# Vacuuming and mopping robot: product brief

**Who it is for**
- Households with hard floors, rugs and pets, who want floors swept and wiped daily without attending to it.
- We sell it under our brand and have it made under contract: 300,000 a year.

**Cleaning**
- Vacuum and mop in one pass.
- Fan suction of at least 2,000 Pa at full power.
- Suction mouth at least 150 mm wide. In room corners, reach dirt at least 45 mm beyond the body's edge.
- Hold at least 0.3 l of dust ahead of the filter and 0.2 l of water.
- No water may run while the robot stands still. Keep the wet cloth off carpets.

**Size and movement**
- At most 390 mm across and 105 mm high over the hard parts, and 4 kg with empty containers.
- Turn on the spot within a 400 mm circle, measured over the hard parts.
- Travel at 0.2 m/s or more, and cross door sills up to 20 mm.
- Run 1.8 hours on a charge, at a mean draw of 25 W.

**Finding its way**
- Map the rooms, also in the dark.
- Stop at stairs. Feel a knock anywhere on the front half.

**Our charging dock (fixed)**
- It gives 20 V at 1 A and sends an infrared beacon.
- The robot drives in forwards. Its two contact faces are 21 x 11 mm, 79 mm apart, 133 mm ahead of the body's centre and 11.5 mm above the floor, facing down.

**Owner's care**
- Dust and water come out while the robot stands in the dock, without turning it over.
- Filter, cloth and everything that gathers hair come off without tools.

**Environment**
- Indoors: dust, hair, wet floors, knocks against furniture.

Processes and suppliers are open.

---

# From the brief to the robot

## What the floor asks

I plan for 3.5 kg, or 34 N. Positions are from the body's centre and heights from the floor.

- **Driving.** I allow 8 N for cloth, brushes and carpet. Per wheel that is 4 N x 35 mm = 0.14 N m.
- **Sills.** A 70 mm wheel meets a 20 mm edge 31.6 mm ahead of its axle. With a full tank and 17 N on it, climbing takes 17 x 0.0316 = 0.54 N m.
- **Energy.** 25 W x 1.8 h = 45 Wh.
- **Balance.** Scanner, fan and water sit behind the axle, so the front needs enough weight to stay down.

## Fitting everything inside a 400 mm turning circle

| Choice | Taken | Alternative | Why it loses |
|---|---|---|---|
| Plan | Round, 350 mm, axle near the middle | Square front, equally wide | Its corners sweep 350 x 1.414 = 495 mm |
| Wheel motor | At the arm's pivot, ahead of the tyre | In line with the wheel | With encoder it reaches 32 mm inward from the tyre, to 76 mm off centre; the roller well extends to 97 mm |
| Mapping | Laser scanner, 14 mm above the 79 mm deck | Flush camera | Needs light |
| Water | Pump | Gravity drip | Keeps wetting the floor when the robot stops |
| Cells | Four of 3.2 Ah, 46 Wh | Four of 2.6 Ah | 37 Wh / 25 W = 1.5 h |

The roller lies between the wheels, 32 mm ahead of centre. The bin reaches over the roller's hood and lifts out when the lid is open. This leaves the rear rim to the tank, which slides out backward with its mop plate. Both come out in the dock.

Five 3 mm steel plates over the caster weigh about 0.3 kg. I estimate the centre of mass at 16 mm ahead of the axle, and 8 mm with a full tank. Without the plates, a full tank would move it about 3 mm behind the axle, and the robot would sit back on its cloth.

## Wheels that stay on the floor

Each wheel hangs on a 62 mm gear arm with 26 mm of drop. Its spring has a rate of 0.62 N/mm and is stretched 37 mm at riding height: 23 N x 26 mm / 61.5 mm = 10 N at the tyre. The rest of the wheel's load lies on the arm's stop. At full drop about 8 N remains.

Four spur stages give 3 x 2.71 x 2.86 x 2.71 = 63 to 1. The 15 mN m stall torque becomes 0.7 N m at three-quarters efficiency. At 0.2 N m the wheel turns at 64 rpm, or 0.23 m/s. The axle runs in two sintered bushes.

## Getting dirt to the bin

| Drive | Need | Motor and gears give |
|---|---|---|
| Roller, 38 mm | 3 N x 19 mm = 0.06 N m | 6.2 to 1; 0.22 N m stalled, about 1,060 rpm at 0.06 |
| Side brush, 82 mm radius | 3 x 0.1 N x 82 mm = 0.025 N m | 27 to 1; 0.12 N m stalled, about 130 rpm at load |
| Fan | 2,000 Pa | Bought 30 W blower, 2,300 Pa |

The roller carries two twisted blades and two rows of tufts. Their ends meet the floor first, so they sweep dirt toward the outlet in the middle. Ball bearings carry both ends. The deck floats 5 mm at the roller, and a soft bellows joins it to the fixed bin inlet. A rubber flap shuts the bin when the fan stops.

## Metering a few millilitres a minute

The pump moves 80 ml/min but runs in short bursts. Three 0.6 mm jets resist far more than the gallery between them, so they share the flow evenly. At 2 ml/min, 0.23 l lasts 115 minutes. A sprung poppet shuts the tank when it leaves its coupling.

## Sensing edges, carpets and knocks

Six infrared sensors look down. An ultrasonic sensor lies 142 mm ahead of the mop plate, which leaves 142 / 230 = 0.6 s at 0.23 m/s to stop short of a carpet. The plate swings 159 mm round the axle's middle and the carpet lies 122 mm ahead of it, so the robot must back off 37 mm plus its overrun before it turns. The bumper slides 3 mm against two springs (3.6 N together at the end) and swings 0.8 degrees, so a knock on one flank trips the nearer switch alone.

## Making 300,000 a year

This volume pays for moulds and dies throughout. Most housings have 2 to 2.5 mm walls and 0.6 degrees of draft, with slides where a side opening or an undercut needs one.

| Pieces | Material | Process |
|---|---|---|
| Chassis, bottom cover, top shell, lid, bumper | PC-ABS | Injection moulding |
| Wheel frames, wheels, roller deck and core, ducts, mop plate | ABS | Injection moulding |
| Wheel and roller gear cases | PA6-GF30 | Injection moulding |
| Gears, caster fork and roller, latches | Acetal | Injection moulding |
| Motor pinions | Brass C360 | Turned, broached, hobbed |
| Bin, tank halves | Clear PC | Injection moulding; tank welded ultrasonically |
| Tyres, brush arms, bellows | TPE | Injection moulding; the first two over their hubs |
| Roller blades; bin flap, cover lip | NBR | Pressed; die cut |
| Tank plug, valve seat | Silicone | Pressed |
| Axles, caster stem, caster and handle pins | Steel C10C | Cold headed, knurled |
| Counterweight; charging pads | Steel DC01; brass C260 | Stamped, plated |
| Springs; guard wires | Spring steel, stainless 304; stainless 304 | Coiled; bent |
| Seals, felt tufts, hook strips | Foam, felt, fabric | Die cut |

Motors, blower, scanner, pump, battery pack, bearings, gear pins, switches and filter are bought.

## Wires past moving parts

The main board lies ahead of the bin with sockets along its edges. Looms run to the rear in forks beside the bin. Leads to the wheel arms and roller motor have slack for their travel. Those to the scanner and power switch have loops, so the top lifts while they are plugged in. Two silicone tubes join the pump to the tank coupling and the manifold.

## Building and opening it

1. Build the gearboxes, roller, bin and tank aside.
2. Screw coupling and manifold under the chassis, then turn it upright.
3. Fit caster, sensors, plates, wheels, side drives, ducts, blower, pump and board.
4. Drop in the bin and set the top on.
5. Turn it over and drive the top's screws. Fit bumper, battery, roller deck and bottom cover; the cover closes the deck's pivots.
6. Push on the side brushes and slide in the tank.

The owner opens the roller cover with two latches, pulls off the side brushes, lifts out the filter and unclips the plate. The battery lies behind the screwed bottom cover.

The caster pulls out by its roller. A clip on its stem would need a tool, so an O-ring holds it, which stands 0.2 mm proud of the 4.2 mm bore all round. Squeezed by a fifth, I estimate 1 N per mm of its 13 mm girth and a friction of 0.4: 13 x 0.4 = 5 N, against the caster's own weight of 0.2 N. The pull by hand and its hold on sills must be tested before release. A drive wheel would have to slide 10 mm off its axle where the well leaves 3.5 mm, so I ask the buyer before chassis, bottom cover and wheel modules are released: may the drive wheels be cleaned in place?

## Check against the brief

| Target | Verdict |
|---|---|
| 390 mm across, 105 mm high | Met: 351 and 93 mm |
| 4 kg | Met by estimate: 3.5 kg |
| 400 mm turning circle | Met: 360 mm, as the axle is 4.5 mm off centre |
| 2,000 Pa | Met by the blower's rating; suction at the mouth to be tested |
| 150 mm mouth | Met: 166 mm |
| Vacuum and mop in one pass | Met by layout: roller 32 mm ahead of centre, plate from 24 mm behind |
| 45 mm reach in corners | Met: 48 mm on the 45 degree line into a corner, though only 23 mm straight sideways; pick-up to be tested |
| 0.3 l dust, 0.2 l water | Met: 0.33 and 0.23 l |
| 0.2 m/s | Met: 0.23 m/s at 0.2 N m |
| 20 mm sills | Missed on square edges above 18.5 mm; others to be tested |
| 1.8 h at 25 W | 46 / 25 = 1.84 h, with nothing spare for aged or weak cells; usable energy to be worked out, larger cells taken if it falls short, and the run tested |
| Mapping in the dark, stairs, carpets, knocks | Sensors fitted; to be tested |
| No water at standstill | Not shown: the pump stops, but a full tank stands 29 mm above the jets and can siphon through the pump's valves. That head is 0.3 kPa, so a sprung check valve that holds 0.5 kPa must go in the line; after-drip to be tested |
| Dock | Met for the pads' places; two infrared receivers behind the bumper's window look for the beacon, and docking is to be tested |
| Emptying in the dock | Met: bin lifts out upward, tank slides out backward |
| Care without tools | Met for filter, cloth, roller and side brushes, and by estimate for the caster, whose pull and hold are to be tested; missed for the drive wheels, which also gather hair but are held by pressed axles |
| 300,000 a year | Processes suit it; not costed |
| Dust, hair, wet floors, knocks | Not shown: sealing and the bumper's strength to be worked out, then tested |

Weak spots that stay open:

- The bottom cover's front edge is blunt from 18.5 to 19.7 mm, so a square 20 mm sill stops it. The motor has the torque to climb, but a tyre pushing alone would need a friction of 31.6 / 15 = 2.1. Run-up adds only 0.23² / (2 x 9.81) = 0.003 m of lift, and square on, the other wheel meets the sill too. So the tread must hook the edge: whether its 2 mm blocks can has to be worked out, or they must be deepened. Before release the cover's edge, the bumper rim over it and the downward sensors in its slope must rise 2 mm, so that the blunt part starts at 18.5 + 2 = 20.5 mm; room for the rim under the chassis has to be worked out. Then the robot must be driven over square 20 mm sills. The model still has the edge, rim and sensors at their old height.
- At full suction the blower alone empties the pack in 46 / 30 = 1.5 h.
- The scanner looks out 84 mm above the floor. Lower obstacles ahead are found by touch.
- Current peaks add up to 9.5 A on a 10 A slow fuse. The pack's supplier must confirm that current.
- Only a lapped joint keeps dust out of the wheel gears. If dust gets past it in a test, it needs a gasket.
- The wheel frames' strength in a hard knock against a door sill is unproven and has to be tested.

design.py (build123d, millimetres) builds the pieces and their assembly, and ends with product, the parts list, where each made piece names the folder of its shop programs. Its other words: bodies: what moves as one, the first standing still; joins: how the copies of a body hold; joints: a tree, each at 0 in the pose drawn; stops: copies that meet at the end of a range; couples: gears, screws, belts and cables; followers: pushed along until they touch; rolls: how it runs on the floor; springs: their two ends; cables: drawn only; order: each copy with the way it comes from, and how far; show: about six seconds of the product at work; along: threaded on before the wire is fixed; bends: pressed aside as the other moves; limbs: a latch, tab or flap that bends as part of its piece; yearly: how many are made in a year; spec: the ratings, loads, sizes and flows of such a product; drives: what moves each axis. Part 1 of 5:

FILE: design.py
"""The front is -y and the robot's left is +x. Heights are counted from the floor with the robot riding on it;
the assembly is lifted by DROP, so that the wheels hang at the end of their travel."""
import functools
import math

from build123d import *


# Mouldings and fastenings
WALL, SHELL, DRAFT = 2, 2.5, 0.6  # walls of small and of large pieces
PILOT, SMALL_PILOT, SWITCH_PILOT = 2.3, 1.7, 1.4  # for tapping screws of 2.9, 2.2 and 1.8
CLEAR, SMALL_CLEAR = 3.2, 2.5
BOSS, SMALL_BOSS = 6, 4.6
WELD_RIDGE, WELD_GAP = 0.4, 0.37  # energy directors are drawn as moulded, and the gap beside them closes in the weld

# Body
R = 175
BOTTOM, REAR_DECK = 12, 8.5  # underside, and its lower part over the mop plate
CHAMFER_R, CHAMFER_Z, SEAM_Z = 150, 21, 24
COVER_FRONT_R, COVER_EDGE_Z, BODY_FRONT_Y = 166.5, 19.7, 2.5
LABEL, DRAIN = (-26, 26, 79, 115), (0, 40)  # recess for the rating plate, and a drain hole in the rear deck
FLOOR, FLOOR_TOP, STEP_R, FLANGE, FLANGE_TOP = 18, 20.5, 155.5, 25, 27.5  # chassis
TRAY, TRAY_TOP, TOP, LID_R = 74.2, 76.5, 79, 159  # top shell
COVER_SEAT = 16  # where the bottom cover meets the chassis
COVER_SCREWS_SMALL = [(s * x, y) for x, y in ((60.3, -130), (88.8, -67.5), (141.5, -56)) for s in (1, -1)]
COVER_SCREWS = [(125, 48), (-125, 48), (36, 76), (-36, 76), (0, 141)]
CHASSIS_RIBS = [(25, 54, -146, -144.6), (50, 58, -84, -82.6), (62, 63.4, -84, -66), (146, 157, -4, -2.6), (146, 157, 36, 37.4), (127, 128.4, 43, 62), (92, 93.4, 25, 63)]
LOOM_WAY, LOOM_FORKS, LOOM_TOP = (94.4, 101.6), (-14, 47), 70  # forks that keep the looms between the bin and the wheel bays
SHELL_SEAT = 64
SHELL_SCREWS = [(s * x, y) for x, y in ((59, -96), (158, 22), (110, 53), (112, 112)) for s in (1, -1)] + [(-20, 159)]

# Wheel modules
TYRE_D, TYRE_W, TYRE_X, RIM_D, TREAD_BLOCKS, TREAD_DEPTH = 70, 20, 108, 61, 20, 2
PIVOT_Y, PIVOT_Z, ARM_LENGTH = -57, 43, 62
DROP, BUMP = 26, 1  # wheel travel below and above riding height; each spring gives 10 N there, and the rest of the weight lies on the arm's stop
ARM_X, ARM_SEAM, ARM_W = 130, 7, 13.5
WELL_X, WELL_TYRE_X, WELL_ARM_X = 104.5, 129, 144.7
WELL_FRONT, WELL_TYRE_FRONT, WELL_ARM_REAR, WELL_REAR = -44, -41, 23.5, 38.5
ARM_ROOM = 0.8  # between the arm's inner face and the chassis
BARREL_D, BARREL_L, TRUNNION_D, HORN_R, HORN_LEAN = 28.6, 12, 8, 27, 13
COAMING = (102.5, 147, -74.5, 43.5)  # wall round the wheel bay
SADDLE_X, SPLASH_Y, FRAME_ROOF = (118.5, 122), (-42.2, -40.2), 58
FRAME_SCREWS = [(150, -65.5), (150, 5), (99.5, 38)]
SPRING_POST, SPRING_Z, SPRING_POST_TOP = (136.75, 30), 66, 71
DROP_SWITCH, SWITCH_PITCH, SWITCH_PEG = (121, -44.55), 6.5, 1.85  # a microswitch has a screw in one hole and a peg in the other
ARM_STOP_Y, ARM_REST_Y, ARM_REST_Z = -51.2, 4, 54.75
CASE_SCREWS = [(14, -11.4), (28, 16.6), (50, -14.7)]  # along and above the arm
AXLE_D, AXLE_END_D, AXLE_FROM, AXLE_TO, NOSE_FROM, NOSE_TO = 5, 4.5, -19.5, 11.2, -9.5, 6.3  # from the arm's inner face

# Gears as (module, teeth, profile shift)
MOTOR_PINION, FIRST_WHEEL = (0.5, 12, 0.3), (0.5, 36, -0.3)
FIRST_PINION, SECOND_WHEEL = (0.6, 14, 0.3), (0.6, 38, -0.3)
SECOND_PINION, THIRD_WHEEL = (0.7, 14, 0.3), (0.7, 40, -0.3)
THIRD_PINION, OUTPUT_WHEEL = (0.8, 14, 0.3), (0.8, 38, -0.3)
ROLLER_PINION, IDLER, ROLLER_WHEEL = (0.6, 11, 0.3), (0.7, 28, -0.3), (0.7, 25, 0.3)
BACKLASH, PIN_D, PIN_L, GEAR_BORE, GEAR_FROM, GEAR_L, PINION_L = 0.08, 2, 12, 2.15, 2.3, 8.9, 4.2  # every train is greased
PIN_SEAT, PIN_FLOOR, PIN_ROOF, PIN_CAP = PIN_D - 0.02, 0.8, 13.4, 14  # a light press locates a gear's pin between blind floors, which clear the longest ISO 2338 pin, 12.5
PIN_SLOT = 2.3  # in a wheel arm's cover only the third gear's pin has a round seat; the other two seats are slots of this length that point at it
SHAFT_FLAT, FLAT_FROM, PINION_PLAY = 0.25, 2.1, 0.04  # a pinion is driven by the flat of its motor's shaft, and kept on by retaining compound

# Bought motors as (can, length, boss, boss height, shaft, shaft length, screw pitch, thread); their screws have a locking patch
WHEEL_MOTOR = (24.4, 27, 6, 1.2, 2, 7.5, 17, 2)
BRUSH_MOTOR = (32, 19.5, 6, 1.2, 2, 7.5, 17, 2)
ROLLER_MOTOR = (27.7, 37.8, 10, 2, 2.3, 8, 16, 2.5)

# Side brushes
BRUSH = (116.5, -87)
BRUSH_R, BRUSH_ARM_R, BRUSH_ARM_Z, HUB_D, HUB_Z, HUB_TOP = 82, 38, 4.8, 29, 2, 9.5
PRONGS, PRONG_GAP, PRONG_TIP, PRONG_BARB, BARB_Z, HUB_NECK = (4.2, 3.4), 1.8, 7, 0.45, 8.6, 13  # the split end of the spindle, on which the hub clicks
BRUSH_ANGLES = (344, 238)
BOSS_OUTLINE = ((232, 43), (195, 40.5), (128, 35), (90, 35.5), (45, 35), (10, 23), (323, 18.3), (290, 19.5), (270, 26), (250, 34))  # degrees and radii of the raised boss
BOSS_RISE, BOSS_DRAFT = 4, 14
SIDE_HEADING, SIDE_STEP, SIDE_SEAM, SIDE_TOP, SIDE_EAR = 205, 12, 34, 36, 32  # gearbox
SIDE_EARS = [(14, 16), (14, -16), (-15.6, 0)]
SIDE_PLANES = (22.8, 26.3, 29.8)  # undersides of the three meshes

# Caster
CASTER_Y, CASTER_WELL_D, FORK_D, CASTER_TRAIL, CASTER_TURN = -134, 49, 47, 7.5, 202
CASTER_ROLLER_D, CASTER_ROLLER_W, CASTER_PIN_D, CASTER_PIN_L = 19, 20, 2.5, 28
CASTER_SEAT, CASTER_TOP, STEM_D = 26, 38, 4
# Steel plates over the caster balance the fan, the scanner and a full tank, so that the centre of mass stays ahead of the axle
WEIGHT, WEIGHT_CORNER, WEIGHT_Z, WEIGHT_T, WEIGHT_PLATES = (-34, 34, -155, -112), 14, 35, 3, 5
WEIGHT_SCREWS = [(0, -148.5), (15, -120), (-15, -120)]

# Roller deck
ROLLER_X, ROLLER_Y, ROLLER_Z, ROLLER_D = -5, -32, 19, 38
CORE_HALF, CORE_R, CORE_BORE, TWIST, ROLLER_TURN, CAP_D, CAP_W = 79, 8.5, 14, 80, 207, 25, 5
TUFT_PITCH, TUFT_HOLE, TUFT_RIDGE, TUFT_TIP, STRAND_D = 7, 2.4, 10, 4.2, 0.7
BLADE_T, TAB_FROM, TAB_PITCH, TAB_HOLE, TAB_HEAD, BORE_DRAFT = 1.2, 5.5, 12.5, 3, 4.6, 0.52  # barbed tabs button each blade into the core
ROLLER_WELL = (-97, 97, -60, 14)
DECK_HALF, DECK_SEAM, DECK_ROOF = 87, 14.5, 26
DECK_PIVOT, DECK_PIN_D, DECK_FLOAT, DECK_STOP_Y = (18, 23), 5, 5.7, -26.1  # float in degrees
OUTLET, OUTLET_TOP = (-45, 35, -25, -12), 43
COVER_X, COVER_FACE, MOUTH = (-94, 82.3), 5, (-88, 78, -49, -18.3)
RAMP_FRONT, RAMP_Z, RAMP_ANGLE = -57, 11, 30
WIRE_X, WIRE_D, WIRE_Z, WIRE_Y = 28, 1.2, 4.2, (-49.8, -16.2)
LATCH_X, LATCH_L, LATCH_Y, LATCH_W, LATCH_TRAVEL, LATCH_BOSS = 51.5, 37.5, 1.6, 13, 5.5, 13.5
TUFTS_X, TUFT_Y, COVER_LINES = (21, 77), -2, (-90.6, 79.8)
COVER_HOOKS = (-56, 0, 56)
ROLLER_CASE_X, ROLLER_CASE_W = 82.5, 11.2
ROLLER_MOTOR_AT, ROLLER_GEAR_HEADING = (-51, 52), -64
ROLLER_CASE_SCREWS = [(-20.5, 38.8), (-3, 22), (8, 22)]
ROLLER_LID_SCREWS = [(-59.3, 38.6), (-16, 29), (2, 13.5)]
TUNNEL, TUNNEL_ROOF, TUNNEL_LOW, TUNNEL_STEP = (-97, 97, -65.3, 23.5), 48, 30, -6.5

# Sensors and charging
CLIFFS = [(160.2, 16.7, 1), (158.7, 78.2, 1), (162.6, 115.7, -1)]  # radius, degrees from the front, side of the ear
CLIFF_L, CLIFF_W, CLIFF_Z, CLIFF_SEAT, CLIFF_EAR = 26, 7, 18, 31, 16.5
PAD_X, PAD_Y, PAD_L, PAD_W, PAD_T, PAD_TAB, PAD_TAB_W = 39.5, -133, 21, 11, 0.5, 17, 2.8  # the tabs take 2.8 x 0.5 receptacles, DIN 46244
PAD_FRAME, PAD_FACE, PAD_BOSS = (27.5, 17), 11.8, 19
CARPET, CARPET_D = (39.5, -118), 12
WALL_SENSOR, WALL_SENSOR_SIZE, WALL_SENSOR_Z = (-150, -30), (5.2, 19, 8), 45  # looks out through the bumper's right flank
BIN_MAGNET, BIN_MAGNET_SIZE = (-58, -27.2, 57.5), (6, 3)  # faces a magnetic switch on the main board's rear edge
MOP_MAGNET, MOP_MAGNET_SIZE, MOP_MAGNET_Z = (75.5, 68), (10, 2), 5.6
MOP_BOARD, MOP_BOARD_EAR = (-10.5, 10.5, -4, 4), -7  # about its Hall switch, which lies over the mop plate's magnet
BEACON_X, BEACON_Y, BEACON_WALL = 4, -143.5, (-161.5, -140.5)  # a wall between the two receivers gives each its own side

# Bumper
BUMPER_END, BUMPER_TRAVEL, BUMPER_TOP, RIM_Z, RIM_INNER = -4.5, 3, 76.6, 21, 168.3
BUMPER_YAW = 0.8  # a knock on one flank swings it about the post on the other side, and trips the nearer switch alone
BUMPER_REST_R, BUMPER_REST_ANGLE = 163.5, 68  # studs on the bottom cover, on which its flanks slide
BUMPER_INNER, RIM_SCREW_R, RIM_SCREW_ANGLES = 172.3, 170.7, (10, 36.5, 63, 83)
BUMPER_PEG, BUMPER_SEAT, BUMPER_WALL = (62, 44), -158, -143
BUMPER_POST = (86, -129)
BUMPER_STOPS = [(-14, 14, BUMPER_TRAVEL), (71, 89, BUMPER_TRAVEL), (-89, -71, BUMPER_TRAVEL), (117, 141, 4), (-141, -117, 4)]  # walls that take a knock at the end of its travel
BUMPER_STOP_TOP = 46
BUMP_SWITCH, BUMP_SWITCH_Z, BUMP_PAD_Y = (102, -118), 38, -126.9
WINDOW_HALF, WINDOW_Z = 55, (56, 69)

# Bin and air path: 0.41 l in all, 0.33 l ahead of the filter
BIN, BIN_TOP, BIN_STEPS = (-89, 89, -31, 52), 70, (51.7, 33.3, 20.5)
BIN_END, BIN_RIM, BIN_SEAL_W, BIN_LEDGE, BIN_HOOK_Y = 86, 68.7, 3.2, 57, 11
BIN_LEDGE_W, BIN_BITE = 1.5, 1.3
FLAP_Z, FLAP_T, FLAP_FRONT, FLAP_ROOT, FLAP_OPEN = 55.2, 0.5, -28.5, -24.6, 60
FLAP_PEGS = [(ROLLER_X + 30 * k, -26.6) for k in (-1, 0, 1)]
FILTER_HALF, FILTER_Y, FILTER_Z, FILTER_RIM, SPONGE_HALF, SPONGE_T, AIR_WINDOW = 55, (39.4, 47.4), (22.5, 67.5), 5, 51, 3, (-50, 50, 27.5, 54)
HANDLE_X, HANDLE_Y, HANDLE_Z, HANDLE_DISH, DISH_DEPTH = 55, 8, 74.1, (-20, 20, 19, 34.5), 6
PLENUM, PLENUM_TOP, DUCT_TOP, DUCT_FOOT = (-55, 55, 53.5, 66), 58, 32.5, 21.5
DUCT_SCREWS = [(60, 61), (-60, 61)]
FAN, FAN_D, FAN_Z, FAN_H, FAN_EAR_Z = (-14, 102), 70, 33.9, 16, 44
FAN_EARS, FAN_EYE, FAN_OUTLET = [(37, -13.5), (-37, 13.5)], 33, (14, 34)
EXHAUST, EXHAUST_TOP, EXHAUST_FOAM_Y, EXHAUST_FOAM_T, EAR_T = (21, 56, 111, 180), 62, 144, 5, 2.6
EXHAUST_END = 165  # short of the shell, so that the air spreads to all the vents
EXHAUST_SCREWS = [(61, 146), (16, 158)]

# Water: 0.23 l. The cloth is thicker than the gap under its plate, so the robot's weight presses it on the floor.
TANK_X, TANK_INNER_X, TANK_FRONT, TANK_INNER_Y, TANK_INNER_R = 125, 60, 80, 150, 94
TANK_SEAM, TANK_TOP, GARAGE, GARAGE_TOP = 38, 40, 44, 46.5
TANK_LUG, CATCH_HALF, CATCH_ROOT, CATCH_SCREW = (100, 65), 30, 161.5, (20, 155.7)
FILL, FILL_D = (82, 103), 16
VALVE_X, VALVE_Z, FEED_X, RISER_Y, PUMP_Y, PUMP_Z = -86, FLOOR, -72, 72.5, 96, 60
PUMP_SCREWS = [(-97, 116), (-61.5, 116)]
BARB_D, BARB_BORE, TUBE_D, TUBE_BORE = 3.2, 1.2, 4.5, 2.5
VALVE_SEAT, VALVE_LIFT, VALVE_GUIDE, POPPET_T, POPPET_STEM = 87.3, 2.2, 99, 1.5, 2.4  # y of the seat and of the stem's guide
COUPLING_SCREW, DECK_POST, RISER_TOP, BARB_L = (VALVE_X, 62), 53, 24, 6
CATCH_BARB, CATCH_BITE, CATCH_T, CATCH_LEAF, CATCH_LEAF_T, CATCH_PRESS = 169.6, 1.1, 1.6, (9, 19, 158.5, 165), 1, 7  # two thin leaves: about 8 N on the paddle, 11 N to click in
DRIP_X, DRIP_Y, DRIP_D, DRIP_STRIP = (-61, 0, 61), 55, 11.5, (133, 7.5)
JET_D, MANIFOLD_SEAM, MANIFOLD_EAR, MANIFOLD_SCREWS = 0.6, 12.8, 15.3, [(-80, 57), (71, 57)]  # each jet resists thirty times as much as the gallery between two, so all three run alike
PLATE_FACE, PLATE_TOP, PLATE_FRONT, PLATE_NECK, PLATE_CENTRE, PLATE_R = 3.5, 6, 24.5, 97, 5, 159
PLATE_HALF, PLATE_SHOULDER, PLATE_RIBS, HEM_Y, BEAD_Y, STRIP_RECESS, STRIP_T = 129.5, 49, 7.8, (33.5, 37), 41, 0.5, 1
STRIP_R, STRIP_MARGIN, STRIP_ANGLES, STRIP_X = 133, 4.5, (26, 34.6), 102.3
PLATE_HOOK, PLATE_PEG, PLATE_GATE = (116, 74), (52, 146), (0, 123)

# Top
SCANNER, SCANNER_D, TURRET_D, TURRET_TOP, PILLAR_R = (0, 106), 56, 76, 93, 34.3
SCANNER_EAR_R, SCANNER_EARS, SCANNER_EAR_Z, SCANNER_POD = 42, (90, 205, 300), 68, (39.5, -14.4)
SCOOP, SCOOP_ANGLE, SCOOP_FLOOR, SCOOP_LIP = (-15, 15, -159.5, -138), 33, 70, 9  # dishes that let a fingertip under the lid's edge
LID_REAR, HINGE_X, HINGE_Y, HINGE_Z, HINGE_PIN_D, LID_OPEN = 52.3, 131, 60.8, 74.3, 4, 95
KNUCKLE_W, KNUCKLE_FRONT, TAIL_L, TAIL_R = 20, 43, 8.4, 2.1  # the tail behind each knuckle stops the open lid
TRIM_SCREWS = [(s * x, y) for x, y in ((111, 72), (72, 128)) for s in (1, -1)]
BUTTON, BUTTON_D, BUTTON_ARM, BUTTON_ARM_Z = (0, -110), 16, 26, 68.3
POWER_SWITCH, POWER_PANEL, ROCKER_CUT = (-113, -92), 71.5, (13.5, 8.5)
SHELL_RIBS = [(14, 15.3, -158, -54), (30, 31.3, -155, -33), (70, 71.3, -142, -70), (15, 100, -120, -118.7), (15, 100, -74, -72.7), (48, 49.3, 56, 150), (100, 101.3, 56, 122), (49, 135, 84, 85.3)]
SPEAKER, SPEAKER_D, SPEAKER_Z = (86, 116), 28, 52

# Battery and main board
BATTERY, BATTERY_Y, BATTERY_Z, BATTERY_ROOF = (68, 37, 37), -87.2, 16.3, 53.3
BATTERY_SOCKET, BATTERY_SOCKET_Z, BATTERY_END = (37.7, 9), (17, 29), 14.5  # the socket on the pack's end opens downward, with room for a JST VHR-3N plug and its lead
BOARD_Z, BOARD_T, SENSOR_BOARD_T = 60, 1.6, 1
BOARD_OUTLINE = [(-50, -148), (50, -148), (88, -118), (88, -70), (28, -70), (28, -38), (-88, -38), (-88, -118)]
TALL_POSTS, SHORT_POSTS = [(58, -118), (-58, -118), (74, -82), (-12, -140)], [(0, -96), (-66, -48), (6, -46)]
BOARD_SCREWS = TALL_POSTS + SHORT_POSTS
POST_HOLE = 12
PLUG_PITCH = {"SH": 1, "GH": 1.25, "PH": 2, "XH": 2.5, "VH": 3.96}
SOCKETS = {  # the mouth of each socket on the board's edge, the way it faces in degrees, and its JST series; a plug fits only where it does no harm
    "left front cliff": (43, -148, -90, "GH"), "carpet": (32, -148, -90, "GH"), "dock": (19, -148, -90, "XH"), "right front cliff": (-43, -148, -90, "GH"), "battery": (-24, -148, -90, "VH"),
    "left bumper": (55.5, -143.7, -51.7, "GH"), "left brush": (61.8, -138.7, -51.7, "PH"), "left side cliff": (68.9, -133.1, -51.7, "GH"), "left drop": (75.9, -127.5, -51.7, "GH"), "mop": (82.6, -122.3, -51.7, "GH"),
    "right bumper": (-55.5, -143.7, -128.3, "GH"), "right brush": (-61.8, -138.7, -128.3, "PH"), "right side cliff": (-68.9, -133.1, -128.3, "GH"), "right drop": (-75.9, -127.5, -128.3, "GH"), "wall": (-82.6, -122.3, -128.3, "GH"),
    "left wheel": (88, -107.5, 0, "PH"), "left rear cliff": (88, -95.5, 0, "GH"), "scanner": (88, -84, 0, "PH"), "speaker": (88, -74.5, 0, "SH"),
    "right wheel": (-88, -107.5, 180, "PH"), "power": (-88, -93, 180, "GH"), "right rear cliff": (-88, -71, 180, "GH"), "fan": (-88, -58, 180, "XH"), "pump": (-88, -45, 180, "PH"),
    "roller": (28, -48, 0, "VH"),
}

ADD, CUT = Mode.ADD, Mode.SUBTRACT
sin = lambda degrees: math.sin(math.radians(degrees))
cos = lambda degrees: math.cos(math.radians(degrees))
tan = lambda degrees: math.tan(math.radians(degrees))


def polar(radius, degrees, centre=(0, 0)):
    return centre[0] + radius * cos(degrees), centre[1] + radius * sin(degrees)


def heading(a, b):
    return math.degrees(math.atan2(b[1] - a[1], b[0] - a[0]))


def chord(radius, offset):
    return math.sqrt(radius**2 - offset**2)


def apex(a, from_a, b, from_b, side):
    """The point at those distances from a and b, on the left (1) or right (-1) of the line."""
    span = math.dist(a, b)
    return polar(from_a, heading(a, b) + side * math.degrees(math.acos((from_a**2 + span**2 - from_b**2) / (2 * from_a * span))), a)


def centres(pinion, wheel):
    return pinion[0] * (pinion[1] + wheel[1]) / 2


def pair(x, *rest):
    return [(x, *rest), (-x, *rest)]


ARM_ANGLE = math.degrees(math.asin((PIVOT_Z - TYRE_D / 2 + DROP) / ARM_LENGTH))  # below level, hanging
ARM_RIDE = ARM_ANGLE - math.degrees(math.asin((PIVOT_Z - TYRE_D / 2) / ARM_LENGTH))
ARM_SWING = ARM_ANGLE - math.degrees(math.asin((PIVOT_Z - TYRE_D / 2 - BUMP) / ARM_LENGTH))
AXLE_Y = PIVOT_Y + chord(ARM_LENGTH, PIVOT_Z - TYRE_D / 2)
HORN_HEADING = 90 - HORN_LEAN + ARM_ANGLE
HORN = polar(HORN_R, HORN_HEADING)
FIRST_AT = polar(centres(MOTOR_PINION, FIRST_WHEEL), 45)
SECOND_AT = polar(centres(FIRST_PINION, SECOND_WHEEL), -27, FIRST_AT)
AXLE_AT = (ARM_LENGTH, 0)
THIRD_AT = apex(SECOND_AT, centres(SECOND_PINION, THIRD_WHEEL), AXLE_AT, centres(THIRD_PINION, OUTPUT_WHEEL), 1)
ARM_PINS = [FIRST_AT, SECOND_AT, THIRD_AT]
MOTOR_TURN = 135
ROLLER_AT = (ROLLER_Y, ROLLER_Z)
ROLLER_GEAR_AT = polar(centres(ROLLER_PINION, SECOND_WHEEL), ROLLER_GEAR_HEADING, ROLLER_MOTOR_AT)
IDLER_AT = apex(ROLLER_GEAR_AT, centres(SECOND_PINION, IDLER), ROLLER_AT, centres(IDLER, ROLLER_WHEEL), -1)
RIM_SCREWS = [polar(RIM_SCREW_R, s * a - 90) for a in RIM_SCREW_ANGLES for s in (1, -1)]
CLIFF_PLACES = [Pos(*polar(radius, s * angle - 90)) * Rot(0, 0, s * angle + 90 - 90 * s * ear) for radius, angle, ear in CLIFFS for s in (1, -1)]
SIDE_PLACES = [Pos(s * BRUSH[0], BRUSH[1]) * Rot(0, 0, 90 + s * (SIDE_HEADING - 90)) for s in (1, -1)]
PILLARS = [polar(PILLAR_R, 45 + 90 * k, SCANNER) for k in range(4)]
FAN_SCREWS = [(FAN[0] + x, FAN[1] + y) for x, y in FAN_EARS]
SCANNER_SCREWS = [polar(SCANNER_EAR_R, a, SCANNER) for a in SCANNER_EARS]
MOP_BOARD_SCREW = (MOP_MAGNET[0] + MOP_BOARD_EAR, MOP_MAGNET[1])


# Outlines and features

class Via(tuple):
    """A point that the outline passes on an arc."""


def poly(*points):
    """A face through (x, y), rounded corners (x, y, radius) and Via points."""
    marks = []
    for k, point in enumerate(points):
        here = Vector(point[0], point[1])
        if len(point) == 3 and point[2]:
            a, b = ((Vector(p[0], p[1]) - here).normalized() for p in (points[k - 1], points[(k + 1) % len(points)]))
            half = a.get_angle(b) / 2
            marks += [(here + a * (point[2] / tan(half)), False), (here + (a + b).normalized() * (point[2] / sin(half) - point[2]), True), (here + b * (point[2] / tan(half)), False)]
        else:
            marks.append((here, isinstance(point, Via)))
    edges = []
    for k, (start, on_arc) in enumerate(marks):
        (middle, curved), (end, _) = marks[(k + 1) % len(marks)], marks[(k + 2) % len(marks)]
        if not on_arc and (middle - start).length > 1e-6:
            edges.append(Edge.make_three_point_arc(start, middle, end) if curved else Edge.make_line(start, middle))
    return Face(Wire(edges))


def symmetric(*half):
    """A face from the points of its half at +x."""
    other = [type(p)((-p[0], *p[1:])) for p in half[::-1] if p[0]]
    points = [*half, *other]
    return poly(*points[1:], points[0]) if isinstance(points[0], Via) else poly(*points)


def rect(x0, x1, y0, y1, radius=0):
    return poly((x0, y0, radius), (x1, y0, radius), (x1, y1, radius), (x0, y1, radius))


def oblong(at, length, width, radius=0):
    return rect(at[0] - length / 2, at[0] + length / 2, at[1] - width / 2, at[1] + width / 2, radius)


def grown(box, by):
    return box[0] - by, box[1] + by, box[2] - by, box[3] + by


def disc(at, d):
    return Face(Wire.make_circle(d / 2, Plane((at[0], at[1], 0), x_dir=(3, 4, 0), z_dir=(0, 0, 1))))


def discs(places, d):
    return [disc(at, d) for at in places]


def wrap(*circles, inset=0):
    """The face that a band makes round circles (x, y, radius), listed anticlockwise."""
    normals = [heading(a, b) - math.degrees(math.acos((a[2] - b[2]) / math.dist(a[:2], b[:2]))) for a, b in zip(circles, circles[1:] + circles[:1])]
    points = []
    for k, (x, y, radius) in enumerate(circles):
        start, sweep = normals[k - 1], (normals[k] - normals[k - 1]) % 360
        points += [polar(radius - inset, start, (x, y)), Via(polar(radius - inset, start + sweep / 2, (x, y))), polar(radius - inset, start + sweep, (x, y))]
    return poly(*points)


def toothed(module, teeth, shift):
    """An involute gear's section, 20 degrees, with a tooth on +x."""
    pitch = module * teeth / 2
    base, tip, root = pitch * cos(20), pitch + module * (1 + shift), pitch - module * (1.25 - shift)
    roll = lambda r: math.tan(angle := math.acos(min(base / r, 1))) - angle
    flank = lambda r: math.degrees(module * (math.pi / 2 + 2 * shift * tan(20) - BACKLASH) / (2 * pitch) + roll(pitch) - roll(r))
    foot = max(root, base) if base - root > 0.1 else root
    points = []
    for k in range(teeth):
        side = lambda s: [*([polar(root, 360 * k / teeth + s * flank(foot))] if foot > root else []), polar(foot, 360 * k / teeth + s * flank(foot)),
                          Via(polar((foot + tip) / 2, 360 * k / teeth + s * flank((foot + tip) / 2))), polar(tip, 360 * k / teeth + s * flank(tip))]
        points += side(-1) + side(1)[::-1]
    return poly(*points)


def listed(shapes):
    return list(shapes) if isinstance(shapes, (list, tuple)) else [shapes]


def both(shapes):
    """The shapes and their mirror images on the other side of the robot."""
    return [copy for shape in listed(shapes) for copy in (shape, shape.mirror(Plane.YZ))]


def drafted(outline, z0, z1, draft=DRAFT):
    """A prism that has the outline at z0 and narrows toward z1."""
    solid = Solid.extrude(Pos(0, 0, z0) * outline, (0, 0, z1 - z0))
    if not draft:
        return solid
    sides = [f for f in solid.faces() if abs(f.normal_at().Z) < 0.01]
    return solid.draft(sides, Plane((0, 0, z0), z_dir=(0, 0, z1 - z0)), draft)


def across(outline, x0, x1, draft=0):
    """A prism along x, its outline drawn in y and z."""
    return Plane.YZ * drafted(outline, x0, x1, draft)


def along(outline, y0, y1, draft=0):
    """A prism along y, its outline drawn in x and z."""
    return Plane.XZ * drafted(outline, -y0, -y1, draft)


def revolved(*profile, at=(0, 0)):
    """A solid about z, its section drawn in radius and height."""
    return Pos(*at) * Solid.revolve(Plane.XZ * poly(*profile), 360, Axis.Z)


def pad(outlines, z0, z1, draft=DRAFT, mode=ADD):
    add(prisms(outlines, z0, z1, draft), mode=mode)


def pocket(outlines, mouth, floor, draft=DRAFT):
    pad(outlines, mouth, floor, draft, CUT)


def cutout(outlines, z0, z1):
    pad(outlines, z0, z1, 0, CUT)


def posts(places, d, root, tip):
    """Round bosses, or cored holes, that measure d at the tip."""
    return [drafted(outline, tip, root, -DRAFT) for outline in discs(places, d)]


def bores(places, d, mouth, floor, lead=0.3):
    """Holes with a lead-in at the mouth."""
    way = math.copysign(1, floor - mouth)
    return [revolved((0, mouth), (d / 2 + lead, mouth), (d / 2, mouth + way * lead), (d / 2, floor), (0, floor), at=at) for at in places]


def seats(places, d, mouth, floor, land=3):
    """Holes for a press fit: a long taper leads in to a straight land."""
    way = math.copysign(1, floor - mouth)
    return [revolved((0, mouth), (d / 2 + 0.25, mouth), (d / 2, floor - way * land), (d / 2, floor), (0, floor), at=at) for at in places]


def prisms(outlines, z0, z1, draft=0):
    return [drafted(outline, z0, z1, draft) for outline in listed(outlines)]


def lofted(*sections):
    """A solid ruled between outlines, each given with its height."""
    return Solid.make_loft([(Pos(0, 0, z) * outline).outer_wire() for outline, z in sections], ruled=True)


def weld_ridge(line, land, crest):
    """An energy director with flanks at 90 degrees; line gives the seam, set in by a distance."""
    return lofted((line(-0.52), land), (line(-0.12), crest)) - lofted((line(0.52), land), (line(0.12), crest))


def post(*sizes):
    add(posts(*sizes))


def bore(*sizes):
    add(bores(*sizes), mode=CUT)


def spot(place, x=0, y=0, z=0):
    return tuple((place * Pos(x, y, z)).position)


# Body

def brush_boss(inset):
    """The raised boss round the left side brush, or the hollow in it: a shallow dome with sloping flanks."""
    top, rim, edge = BOTTOM + 7, HUB_D / 2 + 2, BOSS_OUTLINE[0][1] + 2
    corners = [polar(r - inset + 1.2, a, BRUSH) for a, r in BOSS_OUTLINE]
    dome = revolved((0, REAR_DECK), (rim, REAR_DECK), Via(((rim + edge) / 2, REAR_DECK + BOSS_RISE * 0.36)), (edge, REAR_DECK + BOSS_RISE), (edge, top + 1), (0, top + 1), at=BRUSH)
    return (Pos(0, 0, inset) * dome) & drafted(poly(*[Via(p) if k % 2 else p for k, p in enumerate(corners)]), top + inset / 4, REAR_DECK - 0.5, BOSS_DRAFT)


def inner_arc(x, inset):
    """The point at x on the tank's hollow front, which wraps round the fan bay."""
    return x, TANK_INNER_Y - TANK_INNER_R + chord(TANK_INNER_R + inset, x)


def tank_bay(gap):
    x, lug = TANK_INNER_X - gap, TANK_LUG
    return symmetric(Via(inner_arc(0, -gap)), inner_arc(x, -gap), (x, TANK_FRONT - gap), (lug[0] - gap, TANK_FRONT - gap), (lug[0] - gap, lug[1] - gap),
                     (TANK_X + gap, lug[1] - gap), (TANK_X + gap, R + 10))


def rear_deck(inset):
    x, front = TANK_INNER_X + 4 - inset, ROLLER_WELL[3] + inset / 2
    plan = symmetric((PLATE_NECK - inset, front - 2), (PLATE_NECK - inset, TANK_FRONT + 3 - inset), (x, TANK_FRONT + 3 - inset), inner_arc(x, 3 - inset), Via(inner_arc(0, 3 - inset)))
    ramp = poly((front - 1, BOTTOM + 1 + inset), (front + 5, REAR_DECK + inset), (R, REAR_DECK + inset), (R, BOTTOM + 1 + inset))
    return drafted(plan, BOTTOM + 0.5 + inset, REAR_DECK + inset, 5) & across(ramp, -R, R)


def notched(length, width, notch):
    """A charging pad's outline, or its frame's: an oblong with a hollow rear edge."""
    x, y = length / 2, width / 2
    return symmetric((x, -y, 1.5), (x, y, 1), (x - 0.19 * length, y), Via((0, y - notch)))


def front_half(radius, end, z0, z1):
    """All that lies ahead of y = end and outside the radius."""
    return drafted(rect(-R - 9, R + 9, -R - 9, end) - disc((0, 0), 2 * radius), z0, z1, 0)


def channel(radius):
    """The water's way from the feed to the three outlets."""
    r, bend = radius, DRIP_Y + radius
    return poly((FEED_X - r, DRIP_Y - r, r), (DRIP_X[-1], DRIP_Y - r), Via((DRIP_X[-1] + r, DRIP_Y)), (DRIP_X[-1], bend), (FEED_X + r, bend), (FEED_X + r, RISER_Y), Via((FEED_X, RISER_Y + r)), (FEED_X - r, RISER_Y))


def drip_strip(play=0):
    """The manifold's face, which shows in a slot of the bottom cover."""
    length, width = DRIP_STRIP
    return wrap(*[(way * (length - width) / 2, DRIP_Y, width / 2 + play) for way in (-1, 1)])


@functools.cache
def underside():
    """The robot's outer shape below the seam."""
    with BuildPart() as form:
        with BuildSketch(Plane.XZ):
            Polygon((0, BOTTOM), (CHAMFER_R, BOTTOM), (R - 2, CHAMFER_Z), (R - 0.2, SEAM_Z - 0.6), (R - 0.1, SEAM_Z), (0, SEAM_Z), align=None)
        revolve(axis=Axis.Z)
        add([*both(brush_boss(0)), rear_deck(0)])
    return form.part


def head_recesses():
    return posts(COVER_SCREWS_SMALL, 5.2, REAR_DECK, COVER_SEAT - 1.6) + posts(COVER_SCREWS, 6.8, REAR_DECK - 1, COVER_SEAT - 1)


def make_bottom_cover():
    with BuildPart() as cover:
        add(underside())
        add(revolved((0, BOTTOM + SHELL), (CHAMFER_R, BOTTOM + SHELL), (R - SHELL, SEAM_Z - 1), (R - SHELL, SEAM_Z + 1), (0, SEAM_Z + 1)), mode=CUT)
        add([*both(brush_boss(WALL)), rear_deck(SHELL)], mode=CUT)
        add([front_half(COVER_FRONT_R, BODY_FRONT_Y, 0, FLANGE), front_half(CHAMFER_R, BODY_FRONT_Y, COVER_EDGE_Z, FLANGE)], mode=CUT)  # the bumper's rim passes over its edge
        post(pair(*polar(BUMPER_REST_R, BUMPER_REST_ANGLE - 90)), 4, COVER_EDGE_Z - 1.4, RIM_Z - 0.1)
        cutout(tank_bay(0.6), BOTTOM - 0.2, FLANGE)  # the rear deck's rim stays under the tank as its rails
        add([boss & underside() for boss in posts(COVER_SCREWS_SMALL, 8, REAR_DECK, COVER_SEAT)] + posts(COVER_SCREWS[:2], 10, BOTTOM + 1, COVER_SEAT + 1) + posts(COVER_SCREWS[2:], 10, REAR_DECK + 1, COVER_SEAT + 1))
        pad(both(oblong((99.7, DECK_PIVOT[0]), 4, DECK_PIN_D - 0.2)), BOTTOM + 1, DECK_PIVOT[1] - DECK_PIN_D / 2 - 0.15)  # close the roller deck's pivots
        cutout([drip_strip(0.3), disc(DRAIN, 2.5)], 0, FLOOR)
        cutout(rect(*LABEL, 2.5), 0, REAR_DECK + 0.3)
        add(head_recesses(), mode=CUT)
        cutout(discs(COVER_SCREWS_SMALL, 5), COVER_SEAT, FLOOR)
        cutout(discs(COVER_SCREWS_SMALL, SMALL_CLEAR) + discs(COVER_SCREWS, CLEAR), BOTTOM, FLOOR)
        wheel_well = poly((WELL_X, WELL_TYRE_FRONT, 1), (WELL_TYRE_X - 2, WELL_TYRE_FRONT, 0.5), (WELL_TYRE_X - 2, WELL_FRONT, 1), (WELL_ARM_X, WELL_FRONT, 1), (WELL_ARM_X, WELL_ARM_REAR, 1),
                          (WELL_TYRE_X, WELL_ARM_REAR, 0.5), (WELL_TYRE_X, WELL_REAR, 1), (WELL_X, WELL_REAR, 1))
        cutout([rect(*ROLLER_WELL, 1.5), *both(wheel_well), disc((0, CASTER_Y), CASTER_WELL_D), *discs(pair(*BRUSH), HUB_D + 2), disc(CARPET, CARPET_D + 1),
                *[Pos(x, y) * notched(PAD_FRAME[0] + 0.5, PAD_FRAME[1] + 0.5, 2.8) for x, y in pair(PAD_X, PAD_Y + 0.5)]], 0, FLOOR)
        window = oblong((0, 0), CLIFF_L, CLIFF_W, 1.2) - discs([(0, CLIFF_W / 2), (0, -CLIFF_W / 2)], 2)
        cutout([place * window for place in CLIFF_PLACES], BOTTOM, FLANGE)
    return cover.part


def tunnel(wall):
    """The hood over the roller deck, or the room in it; the bin stands on its steps."""
    x0, x1, y0, y1 = grown(TUNNEL, wall)
    steps = poly((y0 - 1, 0), (y0 - 1, TUNNEL_ROOF + wall), (TUNNEL_STEP + wall, TUNNEL_ROOF + wall), (TUNNEL_STEP + wall + 1.5, TUNNEL_LOW + wall), (y1 + 1, TUNNEL_LOW + wall), (y1 + 1, 0))
    return drafted(rect(x0 - 0.3, x1 + 0.3, y0 - 0.3, y1, 1 + wall), FLOOR - 1 + wall, TUNNEL_ROOF + wall + 1) & across(steps, -R, R)


def battery_bay(wall):
    return rect(*grown((-BATTERY[0] / 2 - 1, BATTERY[0] / 2 + BATTERY_END, BATTERY_Y - BATTERY[1] / 2 - 0.9, BATTERY_Y + BATTERY[1] / 2 + 0.6), wall), 1 + wall)


def wheel_bay_walls():
    x0, x1, y0, y1 = COAMING
    outer = poly((x0, SPLASH_Y[0]), (SADDLE_X[0], SPLASH_Y[0]), (SADDLE_X[0], y0), (x1, y0, 2), (x1, y1, 2), (x0, y1, 2))
    inner = poly((x0 + 1.8, SPLASH_Y[1]), (ARM_X - ARM_ROOM - 0.4, SPLASH_Y[1]), (ARM_X - ARM_ROOM - 0.4, SPLASH_Y[0]), (SADDLE_X[1], SPLASH_Y[0]), (SADDLE_X[1], y0 + 1.8), (x1 - 1.8, y0 + 1.8), (x1 - 1.8, y1 - 1.8), (x0 + 1.8, y1 - 1.8))
    return outer, inner


def frame_post(x, y):
    """A screw post that leans on the wheel bay's wall."""
    wall, r = (COAMING[1] - 0.9, BOSS / 2) if x > ARM_X else (COAMING[0] + 0.9, -BOSS / 2)
    return poly((wall, y - r), (x, y - r), Via((x + r, y)), (x, y + r), (wall, y + r))


def saddles():
    """The two bearings of the left wheel arm, half in the chassis and half in the wheel frame."""
    pivot = (PIVOT_Y, PIVOT_Z)
    return [across(disc(pivot, BARREL_D + 0.3), SADDLE_X[0] - 1, SADDLE_X[1] + 1), across(disc(pivot, TRUNNION_D + 0.3), COAMING[1] - 3, COAMING[1] + 1)]


def switch_hole(centre, side):
    """A left microswitch's outer hole (1), for the peg, or its inner one (-1), for the screw."""
    return centre[0] + side * SWITCH_PITCH / 2, centre[1]


def bumper_stop(x0, x1, travel):
    """A wall that the bumper meets, with a rib at each end, and its foot."""
    band = lambda depth, a, b: (disc((0, travel + 0.1), 2 * BUMPER_INNER) - disc((0, travel + 0.1), 2 * (BUMPER_INNER - depth))) & rect(a, b, -R, 0)
    return [drafted(band(10, x0, x1).face(), FLANGE, BUMPER_STOP_TOP) - drafted((disc((0, travel), 2 * (BUMPER_INNER - SHELL)) & rect(x0 + WALL, x1 - WALL, -R, 0)).face(), FLANGE_TOP, BUMPER_STOP_TOP, -DRAFT)]


def loom_forks():
    """The left side's: a finger on the tunnel, facing the wheel frame, and a fork behind the frame."""
    (x0, x1), (front, rear) = LOOM_WAY, LOOM_FORKS
    finger = drafted(rect(x0 - 1.6, x0, front - 4, front + 4), LOOM_TOP, TUNNEL_ROOF + 1, -DRAFT)
    fork = drafted(rect(x0 - 1.6, x1 + 1.6, rear - 0.7, rear + 0.7), LOOM_TOP, FLOOR + 1, -DRAFT)
    return [finger, fork - drafted(rect(x0, x1, rear - 3, rear + 3), LOOM_TOP, TUNNEL_ROOF + SHELL)]


def cliff_ears():
    return [spot(place, CLIFF_EAR)[:2] for place in CLIFF_PLACES]


def side_ears():
    return [spot(place, *ear)[:2] for place in SIDE_PLACES for ear in SIDE_EARS]

def make_chassis():
    frame_posts, floor_posts, switch_screws = [p for at in FRAME_SCREWS for p in pair(*at)], DUCT_SCREWS + [COUPLING_SCREW], pair(*switch_hole(BUMP_SWITCH, -1))
    (switch_x, switch_y), (post_x, post_y), (peg_x, peg_z), root = BUMP_SWITCH, BUMPER_POST, BUMPER_PEG, FLOOR + 1
    outer, inner = wheel_bay_walls()
    with BuildPart() as chassis:
        with BuildSketch(Plane.XZ):
            Polygon((0, FLOOR), (STEP_R + 2.2, FLOOR), (STEP_R + 2.7, FLANGE), (R - 3, FLANGE), (R - 3, FLANGE_TOP), (STEP_R + 0.3, FLANGE_TOP), (STEP_R - 0.2, FLOOR_TOP), (0, FLOOR_TOP), align=None)
        revolve(axis=Axis.Z)
        add(front_half(COVER_FRONT_R - 0.7, BODY_FRONT_Y + 0.5, 0, TOP), mode=CUT)

        # bays and ribs, raised from the floor
        spring_wall = poly(*[(peg_x + x, BUMPER_WALL + y) for x, y in ((-6.5, 0), (6.5, 0), (6.5, 7), (5, 7), (5, 2), (-5, 2), (-5, 7), (-6.5, 7))])
        add([tunnel(SHELL), drafted(tank_bay(1 + SHELL), root, GARAGE_TOP) & drafted(disc((0, 0), 2 * R - 6), FLOOR, TOP),
             *both(drafted(outer, PIVOT_Z, root, -DRAFT) - drafted(inner, PIVOT_Z, FLOOR)),
             drafted(battery_bay(SHELL), root, BATTERY_ROOF + SHELL), drafted(disc((0, CASTER_Y), CASTER_WELL_D + 2 * SHELL), root, CASTER_SEAT + SHELL),
             *both(drafted(rect(TUNNEL[1], COAMING[0] + 1, DECK_PIVOT[0] - 4.7, DECK_PIVOT[0] + 4.7), root, DECK_PIVOT[1] + 4.7)),
             *both(drafted(rect(post_x - 7.5, post_x + 7.5, post_y - 10, post_y + 11.5), root, FLANGE_TOP)),
             *both(drafted(rect(switch_x - 7, switch_x + 6.5, switch_y - 5, switch_y + 2.5, 1), root, BUMP_SWITCH_Z)),
             *both(drafted(spring_wall, peg_z + 5, root, -DRAFT)), *both(prisms([rect(*rib) for rib in CHASSIS_RIBS], FLOOR_TOP + 9, root, -DRAFT)),
             *[solid for span in BUMPER_STOPS for solid in bumper_stop(*span)], drafted(rect(EXHAUST[0], EXHAUST[0] + WALL, *(FAN[1] + y for y in FAN_OUTLET)), FAN_Z - 0.2, root, -DRAFT),
             *both(loom_forks()), drafted(oblong((MOP_MAGNET[0], MOP_MAGNET[1] + MOP_BOARD[3] + 0.85), 16, 1.3), FLOOR_TOP + 2, root, 0)])

        # posts
        add([*posts(SHELL_SCREWS, 10, root, SHELL_SEAT), *both(prisms([frame_post(*at) for at in FRAME_SCREWS], PIVOT_Z, root, -DRAFT)), *posts(BOARD_SCREWS, BOSS, root, BOARD_Z), *posts(FAN_SCREWS, BOSS, root, FAN_EAR_Z),
             *posts(side_ears(), BOSS, root, SIDE_EAR), *posts(floor_posts, BOSS, root, FLANGE_TOP), *posts(PUMP_SCREWS + EXHAUST_SCREWS, BOSS, GARAGE + 1, DECK_POST),
             *posts(cliff_ears(), SMALL_BOSS, FLANGE + 1, CLIFF_SEAT), *posts([(0, CASTER_Y)], 8.5, CASTER_SEAT + 1, CASTER_TOP), *posts([CARPET], CARPET_D + 3.5, root, FLANGE),
             *posts([SPEAKER], SPEAKER_D + 3.5, GARAGE + 1, SPEAKER_Z + 1.5), *posts(COVER_SCREWS, BOSS, root, FLANGE + 1.5), *posts(WEIGHT_SCREWS, BOSS, CASTER_SEAT + 1, WEIGHT_Z),
             *posts(MANIFOLD_SCREWS, SMALL_BOSS, root, FLOOR_TOP + 1.5),
             *prisms(discs(pair(*switch_hole(BUMP_SWITCH, 1)), SWITCH_PEG), BUMP_SWITCH_Z - 1, BUMP_SWITCH_Z + 3)])

        # rooms, cored from below
        add([revolved((STEP_R + 2.2, FLOOR), (STEP_R + 2.7, FLANGE), (R, FLANGE), (R, FLOOR)), tunnel(0), drafted(tank_bay(1), FLOOR - 1, GARAGE),
             drafted(battery_bay(0), FLOOR - 1, BATTERY_ROOF), drafted(disc((0, CASTER_Y), CASTER_WELL_D), FLOOR - 1, CASTER_SEAT),
             *both(drafted(rect(TUNNEL[1] - 1, COAMING[0] - 0.2, DECK_PIVOT[0] - 2.75, DECK_PIVOT[0] + 2.75), FLOOR - 1, DECK_PIVOT[1] + DECK_PIN_D / 2 + 0.15)),
             *both(drafted(rect(post_x - 5.5, post_x + 5.5, post_y - 20, post_y + 9.5), FLOOR - 1, FLANGE)),
             *both(drafted(rect(switch_x - 5.2, switch_x + 4.7, switch_y - 3.2, switch_y + 0.7), FLOOR - 1, BUMP_SWITCH_Z - WALL)),
             *posts(SHELL_SCREWS, 6.4, FLOOR - 1, SHELL_SEAT - WALL), *posts(frame_posts, 3, FLOOR - 1, PIVOT_Z - 9),
             *posts(TALL_POSTS, 3, FLOOR - 1, BOARD_Z - 9), *posts(FAN_SCREWS, 3, FLOOR - 1, FAN_EAR_Z - 9)], mode=CUT)
        add(posts(COVER_SCREWS_SMALL, 4.2, root, COVER_SEAT) + posts(COVER_SCREWS, BOSS, root, COVER_SEAT + 1) + posts(switch_screws, 4.2, BUMP_SWITCH_Z - 1, BUMP_SWITCH_Z - 5))
        add(posts(MANIFOLD_SCREWS, SMALL_BOSS, root, MANIFOLD_EAR) + posts([MOP_BOARD_SCREW], SMALL_BOSS, root, FLOOR - 5))
        pad(discs(pair(*BRUSH), 28.4), FLANGE_TOP, FLOOR)
        pad(rect(BATTERY[0] / 2 + 0.4, BATTERY[0] / 2 + 1.7, BATTERY_Y - BATTERY[1] / 2 - 1.8, BATTERY_Y - 3), FLOOR, BATTERY_ROOF + 1, -DRAFT)  # parts the battery from its lead
        pocket([place * side_outline(-0.2) for place in SIDE_PLACES], SIDE_SEAM, FLOOR_TOP)  # seats of the side brush gearboxes

        # screw holes and seats
        add([*bores(frame_posts, PILOT, PIVOT_Z, PIVOT_Z - 10), *bores(TALL_POSTS, SMALL_PILOT, BOARD_Z, BOARD_Z - 10), *bores(SHORT_POSTS, SMALL_PILOT, BOARD_Z, BOARD_Z - 5.6),
             *bores(FAN_SCREWS, PILOT, FAN_EAR_Z, FAN_EAR_Z - 10), *bores(COVER_SCREWS_SMALL, SMALL_PILOT, COVER_SEAT, FLOOR_TOP + 2), *bores(COVER_SCREWS, PILOT, COVER_SEAT + 1, FLANGE + 0.2),
             *bores(side_ears(), PILOT, SIDE_EAR, FLOOR_TOP), *bores(DUCT_SCREWS, PILOT, FLANGE_TOP, FLOOR_TOP - 1.2), *bores([COUPLING_SCREW], PILOT, FLOOR, FLANGE_TOP),
             *bores(PUMP_SCREWS + EXHAUST_SCREWS, PILOT, DECK_POST, GARAGE_TOP - 1), *bores(switch_screws, SWITCH_PILOT, BUMP_SWITCH_Z, BUMP_SWITCH_Z - 5), *prisms(discs(pair(PAD_X, PAD_Y), SMALL_BOSS + 0.5), FLOOR, PAD_BOSS),
             *bores(cliff_ears(), SMALL_PILOT, CLIFF_SEAT, FLANGE + 0.9), *bores([(0, CASTER_Y)], STEM_D + 0.2, CASTER_SEAT, CASTER_TOP),
             revolved((0, CASTER_TOP - 0.5), (STEM_D / 2, CASTER_TOP - 0.5), (STEM_D / 2 + 0.5, CASTER_TOP), (0, CASTER_TOP), at=(0, CASTER_Y)),  # leads the stem's ring back in when the caster is pulled
             *bores([CARPET], CARPET_D + 0.2, FLANGE, FLOOR),
             *prisms(discs(SHELL_SCREWS, CLEAR), SHELL_SEAT - 3, SHELL_SEAT), drafted(disc(SPEAKER, SPEAKER_D + 0.2), SPEAKER_Z, SPEAKER_Z + 2, 0),
             drafted(disc(SPEAKER, SPEAKER_D - 3), SPEAKER_Z, GARAGE_TOP), *bores(WEIGHT_SCREWS, PILOT, WEIGHT_Z, CASTER_SEAT + 1.3),
             *bores(MANIFOLD_SCREWS, SMALL_PILOT, MANIFOLD_EAR, FLOOR_TOP), *bores([MOP_BOARD_SCREW], SMALL_PILOT, FLOOR_TOP, FLOOR - 3.8)], mode=CUT)

        # openings
        swept = poly((WELL_X + 0.2, SPLASH_Y[1] + 0.4), (ARM_X - ARM_ROOM, SPLASH_Y[1] + 0.4), (ARM_X - ARM_ROOM, ARM_STOP_Y), (WELL_ARM_X, ARM_STOP_Y), (WELL_ARM_X, WELL_ARM_REAR + 1),
                     (WELL_TYRE_X, WELL_ARM_REAR + 1), (WELL_TYRE_X, WELL_REAR + 2), (WELL_X + 0.2, WELL_REAR + 2))
        tab_holes = [oblong((x + k * PAD_L / 2, y), 4, 6, 1) for x, y in pair(PAD_X, PAD_Y) for k in (-1, 1)]
        peg_notch = poly((peg_x - 2.5, peg_z + 6), (peg_x - 2.3, peg_z - 2, 1.6), (peg_x + 2.3, peg_z - 2, 1.6), (peg_x + 2.5, peg_z + 6))
        add([*prisms([*both(swept), *discs(pair(*BRUSH), 15), *discs(pair(PAD_X, PAD_Y), SMALL_CLEAR), *tab_holes], FLOOR - 1, FLOOR_TOP + 0.5),
             *bores([(FEED_X, RISER_Y)], 6.6, FLOOR, FLOOR_TOP),  # the manifold's nipple
             *both(saddles()), *both(along(peg_notch, BUMPER_WALL - 1, BUMPER_WALL + 3)),
             *both(drafted(rect(TUNNEL[1] - 1.3, COAMING[0] + 1, PIVOT_Y - 14, SPLASH_Y[0] - 0.5), TUNNEL_ROOF + 3, PIVOT_Z - 14)),  # encoders
             *prisms([rect(36, TUNNEL[1] - 0.5, TUNNEL[2] + 0.3, BIN[2] - 0.5), rect(ROLLER_CASE_X - 1, TUNNEL[1] - 0.5, BIN[2] - 1, DECK_STOP_Y), rect(*grown(OUTLET, 2.7), 5.9)], TUNNEL_ROOF - 1, TUNNEL_ROOF + 3),  # roller motor, bellows
             drafted(rect(BATTERY[0] / 2 + 2.3, BATTERY[0] / 2 + BATTERY_END - 0.6, BATTERY_Y - 24, BATTERY_Y - 4, 1), BATTERY_ROOF + 3, BATTERY_ROOF - 13),  # passes the battery's plug
             *prisms([place * oblong((0, 0), CLIFF_L, CLIFF_W, 1) for place in CLIFF_PLACES], FLOOR - 1, FLANGE_TOP + 1, DRAFT),
             *prisms(discs([(x, y + BUMPER_TRAVEL - 0.5) for x, y in RIM_SCREWS[:6]], 7), FLANGE - 1, FLANGE_TOP + 1),
             *both(drafted(rect(post_x - 2.2, post_x + 2.2, post_y - 2.05, post_y + BUMPER_TRAVEL + 2.6), FLANGE - 1, FLANGE_TOP + 1, 0)),
             drafted(rect(VALVE_X - 3.4, VALVE_X + 3.4, RISER_Y - 3.4, TANK_FRONT), FLOOR - 1, VALVE_Z + 3.5),  # tank coupling
             drafted(rect(-9, 9, CATCH_BARB - 5, CATCH_BARB + 0.5), GARAGE - 1, GARAGE_TOP + 1, 0)], mode=CUT)  # keeper of the tank catch
    return chassis.part


def vents():
    return [oblong((x, GARAGE_TOP + 3.5 + 3.6 * k), 30, 1.8, 0.8) for x in (-39, 39, -78, 78) for k in range(3)]


def scoops(outline):
    return [Rot(0, 0, way * SCOOP_ANGLE) * outline for way in (1, -1)]


def make_top_shell():
    lean = (TOP - SEAM_Z) * tan(DRAFT + 0.2)
    x0, x1, y0, y1 = BIN[0] - 1, BIN[1] + 1, BIN[2], BIN[3] + 1
    button_post, stop, tail = (BUTTON[0], BUTTON[1] - BUTTON_ARM), HINGE_Y + TAIL_L * cos(LID_OPEN) - TAIL_R - 0.15, TAIL_L + TAIL_R + 0.8
    hinge_wells = [((HINGE_X - KNUCKLE_W / 2 - 0.3, HINGE_X + KNUCKLE_W / 2 + 0.3, front, HINGE_Y + tail), HINGE_Z - depth) for front, depth in ((KNUCKLE_FRONT - 1, 5.2), (stop, tail))]
    with BuildPart() as shell:
        add(revolved((0, TRAY), (LID_R + 3.1, TRAY), (LID_R + 3.2, TOP - WALL), (R - SHELL - lean, TOP - WALL, 1.5), (R - SHELL, SEAM_Z), (R, SEAM_Z), (R - lean, TOP, 3.5),
                     (LID_R + 1.3, TOP), (LID_R + 1.2, TRAY_TOP), (0, TRAY_TOP)))
        add(front_half(R - 5, BODY_FRONT_Y, 0, TOP + 1), mode=CUT)
        pocket(rect(-TANK_X - 1, TANK_X + 1, 0, R + 9), SEAM_Z - 1, GARAGE)
        lap = revolved((R - 8.8, FLANGE_TOP + 0.3), (R - 7.4, FLANGE_TOP + 0.3), (R - 6.85, TOP - 1), (R - 9.35, TOP - 1))  # closes the gap behind the bumper
        add([lap & drafted(rect(-R, R, -9, BODY_FRONT_Y + 3.5), TOP, FLANGE), *both(drafted(rect(R - 8.4, R - 1.6, BODY_FRONT_Y + 1.1, BODY_FRONT_Y + 2.5), FLANGE_TOP + 0.3, TOP - 1.5, -DRAFT))])
        pad(rect(x0 - WALL, x1 + WALL, y0 - WALL, y1 + WALL, 6), TRAY + 1, PLENUM_TOP + 1)  # bin well
        pocket(rect(x0 - 0.3, x1 + 0.3, y0 - 0.3, y1 + 0.3, 4), TRAY_TOP, PLENUM_TOP)
        pad(rect(36, x1 + 5, y0 - 6, y0 + 0.5), TRAY - 0.01, PLENUM_TOP, -DRAFT, CUT)  # room for the roller motor
        add([*posts(SHELL_SCREWS, BOSS, TRAY + 1, SHELL_SEAT), *posts(SCANNER_SCREWS, BOSS, TRAY + 1, SCANNER_EAR_Z), *posts([button_post], SMALL_BOSS, TRAY + 1, BUTTON_ARM_Z + 1.2),
             *posts(TRIM_SCREWS, 9, TRAY + 1, TRAY - 5.5), *both(prisms([rect(*rib) for rib in SHELL_RIBS], TRAY - 3, TRAY + 1, -DRAFT))])
        add(both([drafted(rect(*grown(well, WALL), 2), TRAY + 1, floor - WALL) for well, floor in hinge_wells] + [drafted(oblong((HINGE_X, HINGE_Y), KNUCKLE_W + 11, HINGE_PIN_D + 4.4, 1), TRAY + 1, HINGE_Z - 4.2)]))
        pad(oblong(POWER_SWITCH, 24, 19, 3), TRAY + 1, POWER_PANEL - 1.5)
        pad(scoops(rect(*grown(SCOOP, 1.8), 6.8)), TRAY + 1, SCOOP_FLOOR - 1.8)
        pocket(scoops(rect(*SCOOP, 5)), TRAY_TOP, SCOOP_FLOOR)
        pad(rect(-0.6, 0.6, *BEACON_WALL), BOARD_Z + BOARD_T + 0.8, TRAY + 1, -DRAFT)
        bore(SHELL_SCREWS, PILOT, SHELL_SEAT, TRAY)
        pocket(discs(SCANNER_SCREWS, PILOT + 0.05), SCANNER_EAR_Z, TRAY_TOP)
        bore([button_post], SMALL_PILOT, BUTTON_ARM_Z + 1.2, TRAY + 1)
        pocket(discs(TRIM_SCREWS, 5.6), TRAY_TOP, TRAY - 3.5)
        add(both([drafted(rect(*well), TRAY_TOP, floor) for well, floor in hinge_wells]), mode=CUT)
        pocket(both(oblong((HINGE_X, HINGE_Y), KNUCKLE_W + 7.6, HINGE_PIN_D + 0.3)), TRAY_TOP, HINGE_Z - HINGE_PIN_D / 2 - 0.15)
        pocket(oblong(POWER_SWITCH, 20, 15, 1), TRAY_TOP, POWER_PANEL)
        cutout([disc(SCANNER, SCANNER_D + 3), disc(BUTTON, BUTTON_D + 1), *discs(PILLARS + TRIM_SCREWS, SMALL_CLEAR), oblong(POWER_SWITCH, ROCKER_CUT[0] + 0.2, ROCKER_CUT[1])], PLENUM_TOP, TOP)
        add([along(vent, R - 30, R + 1) for vent in vents()], mode=CUT)
    return shell.part
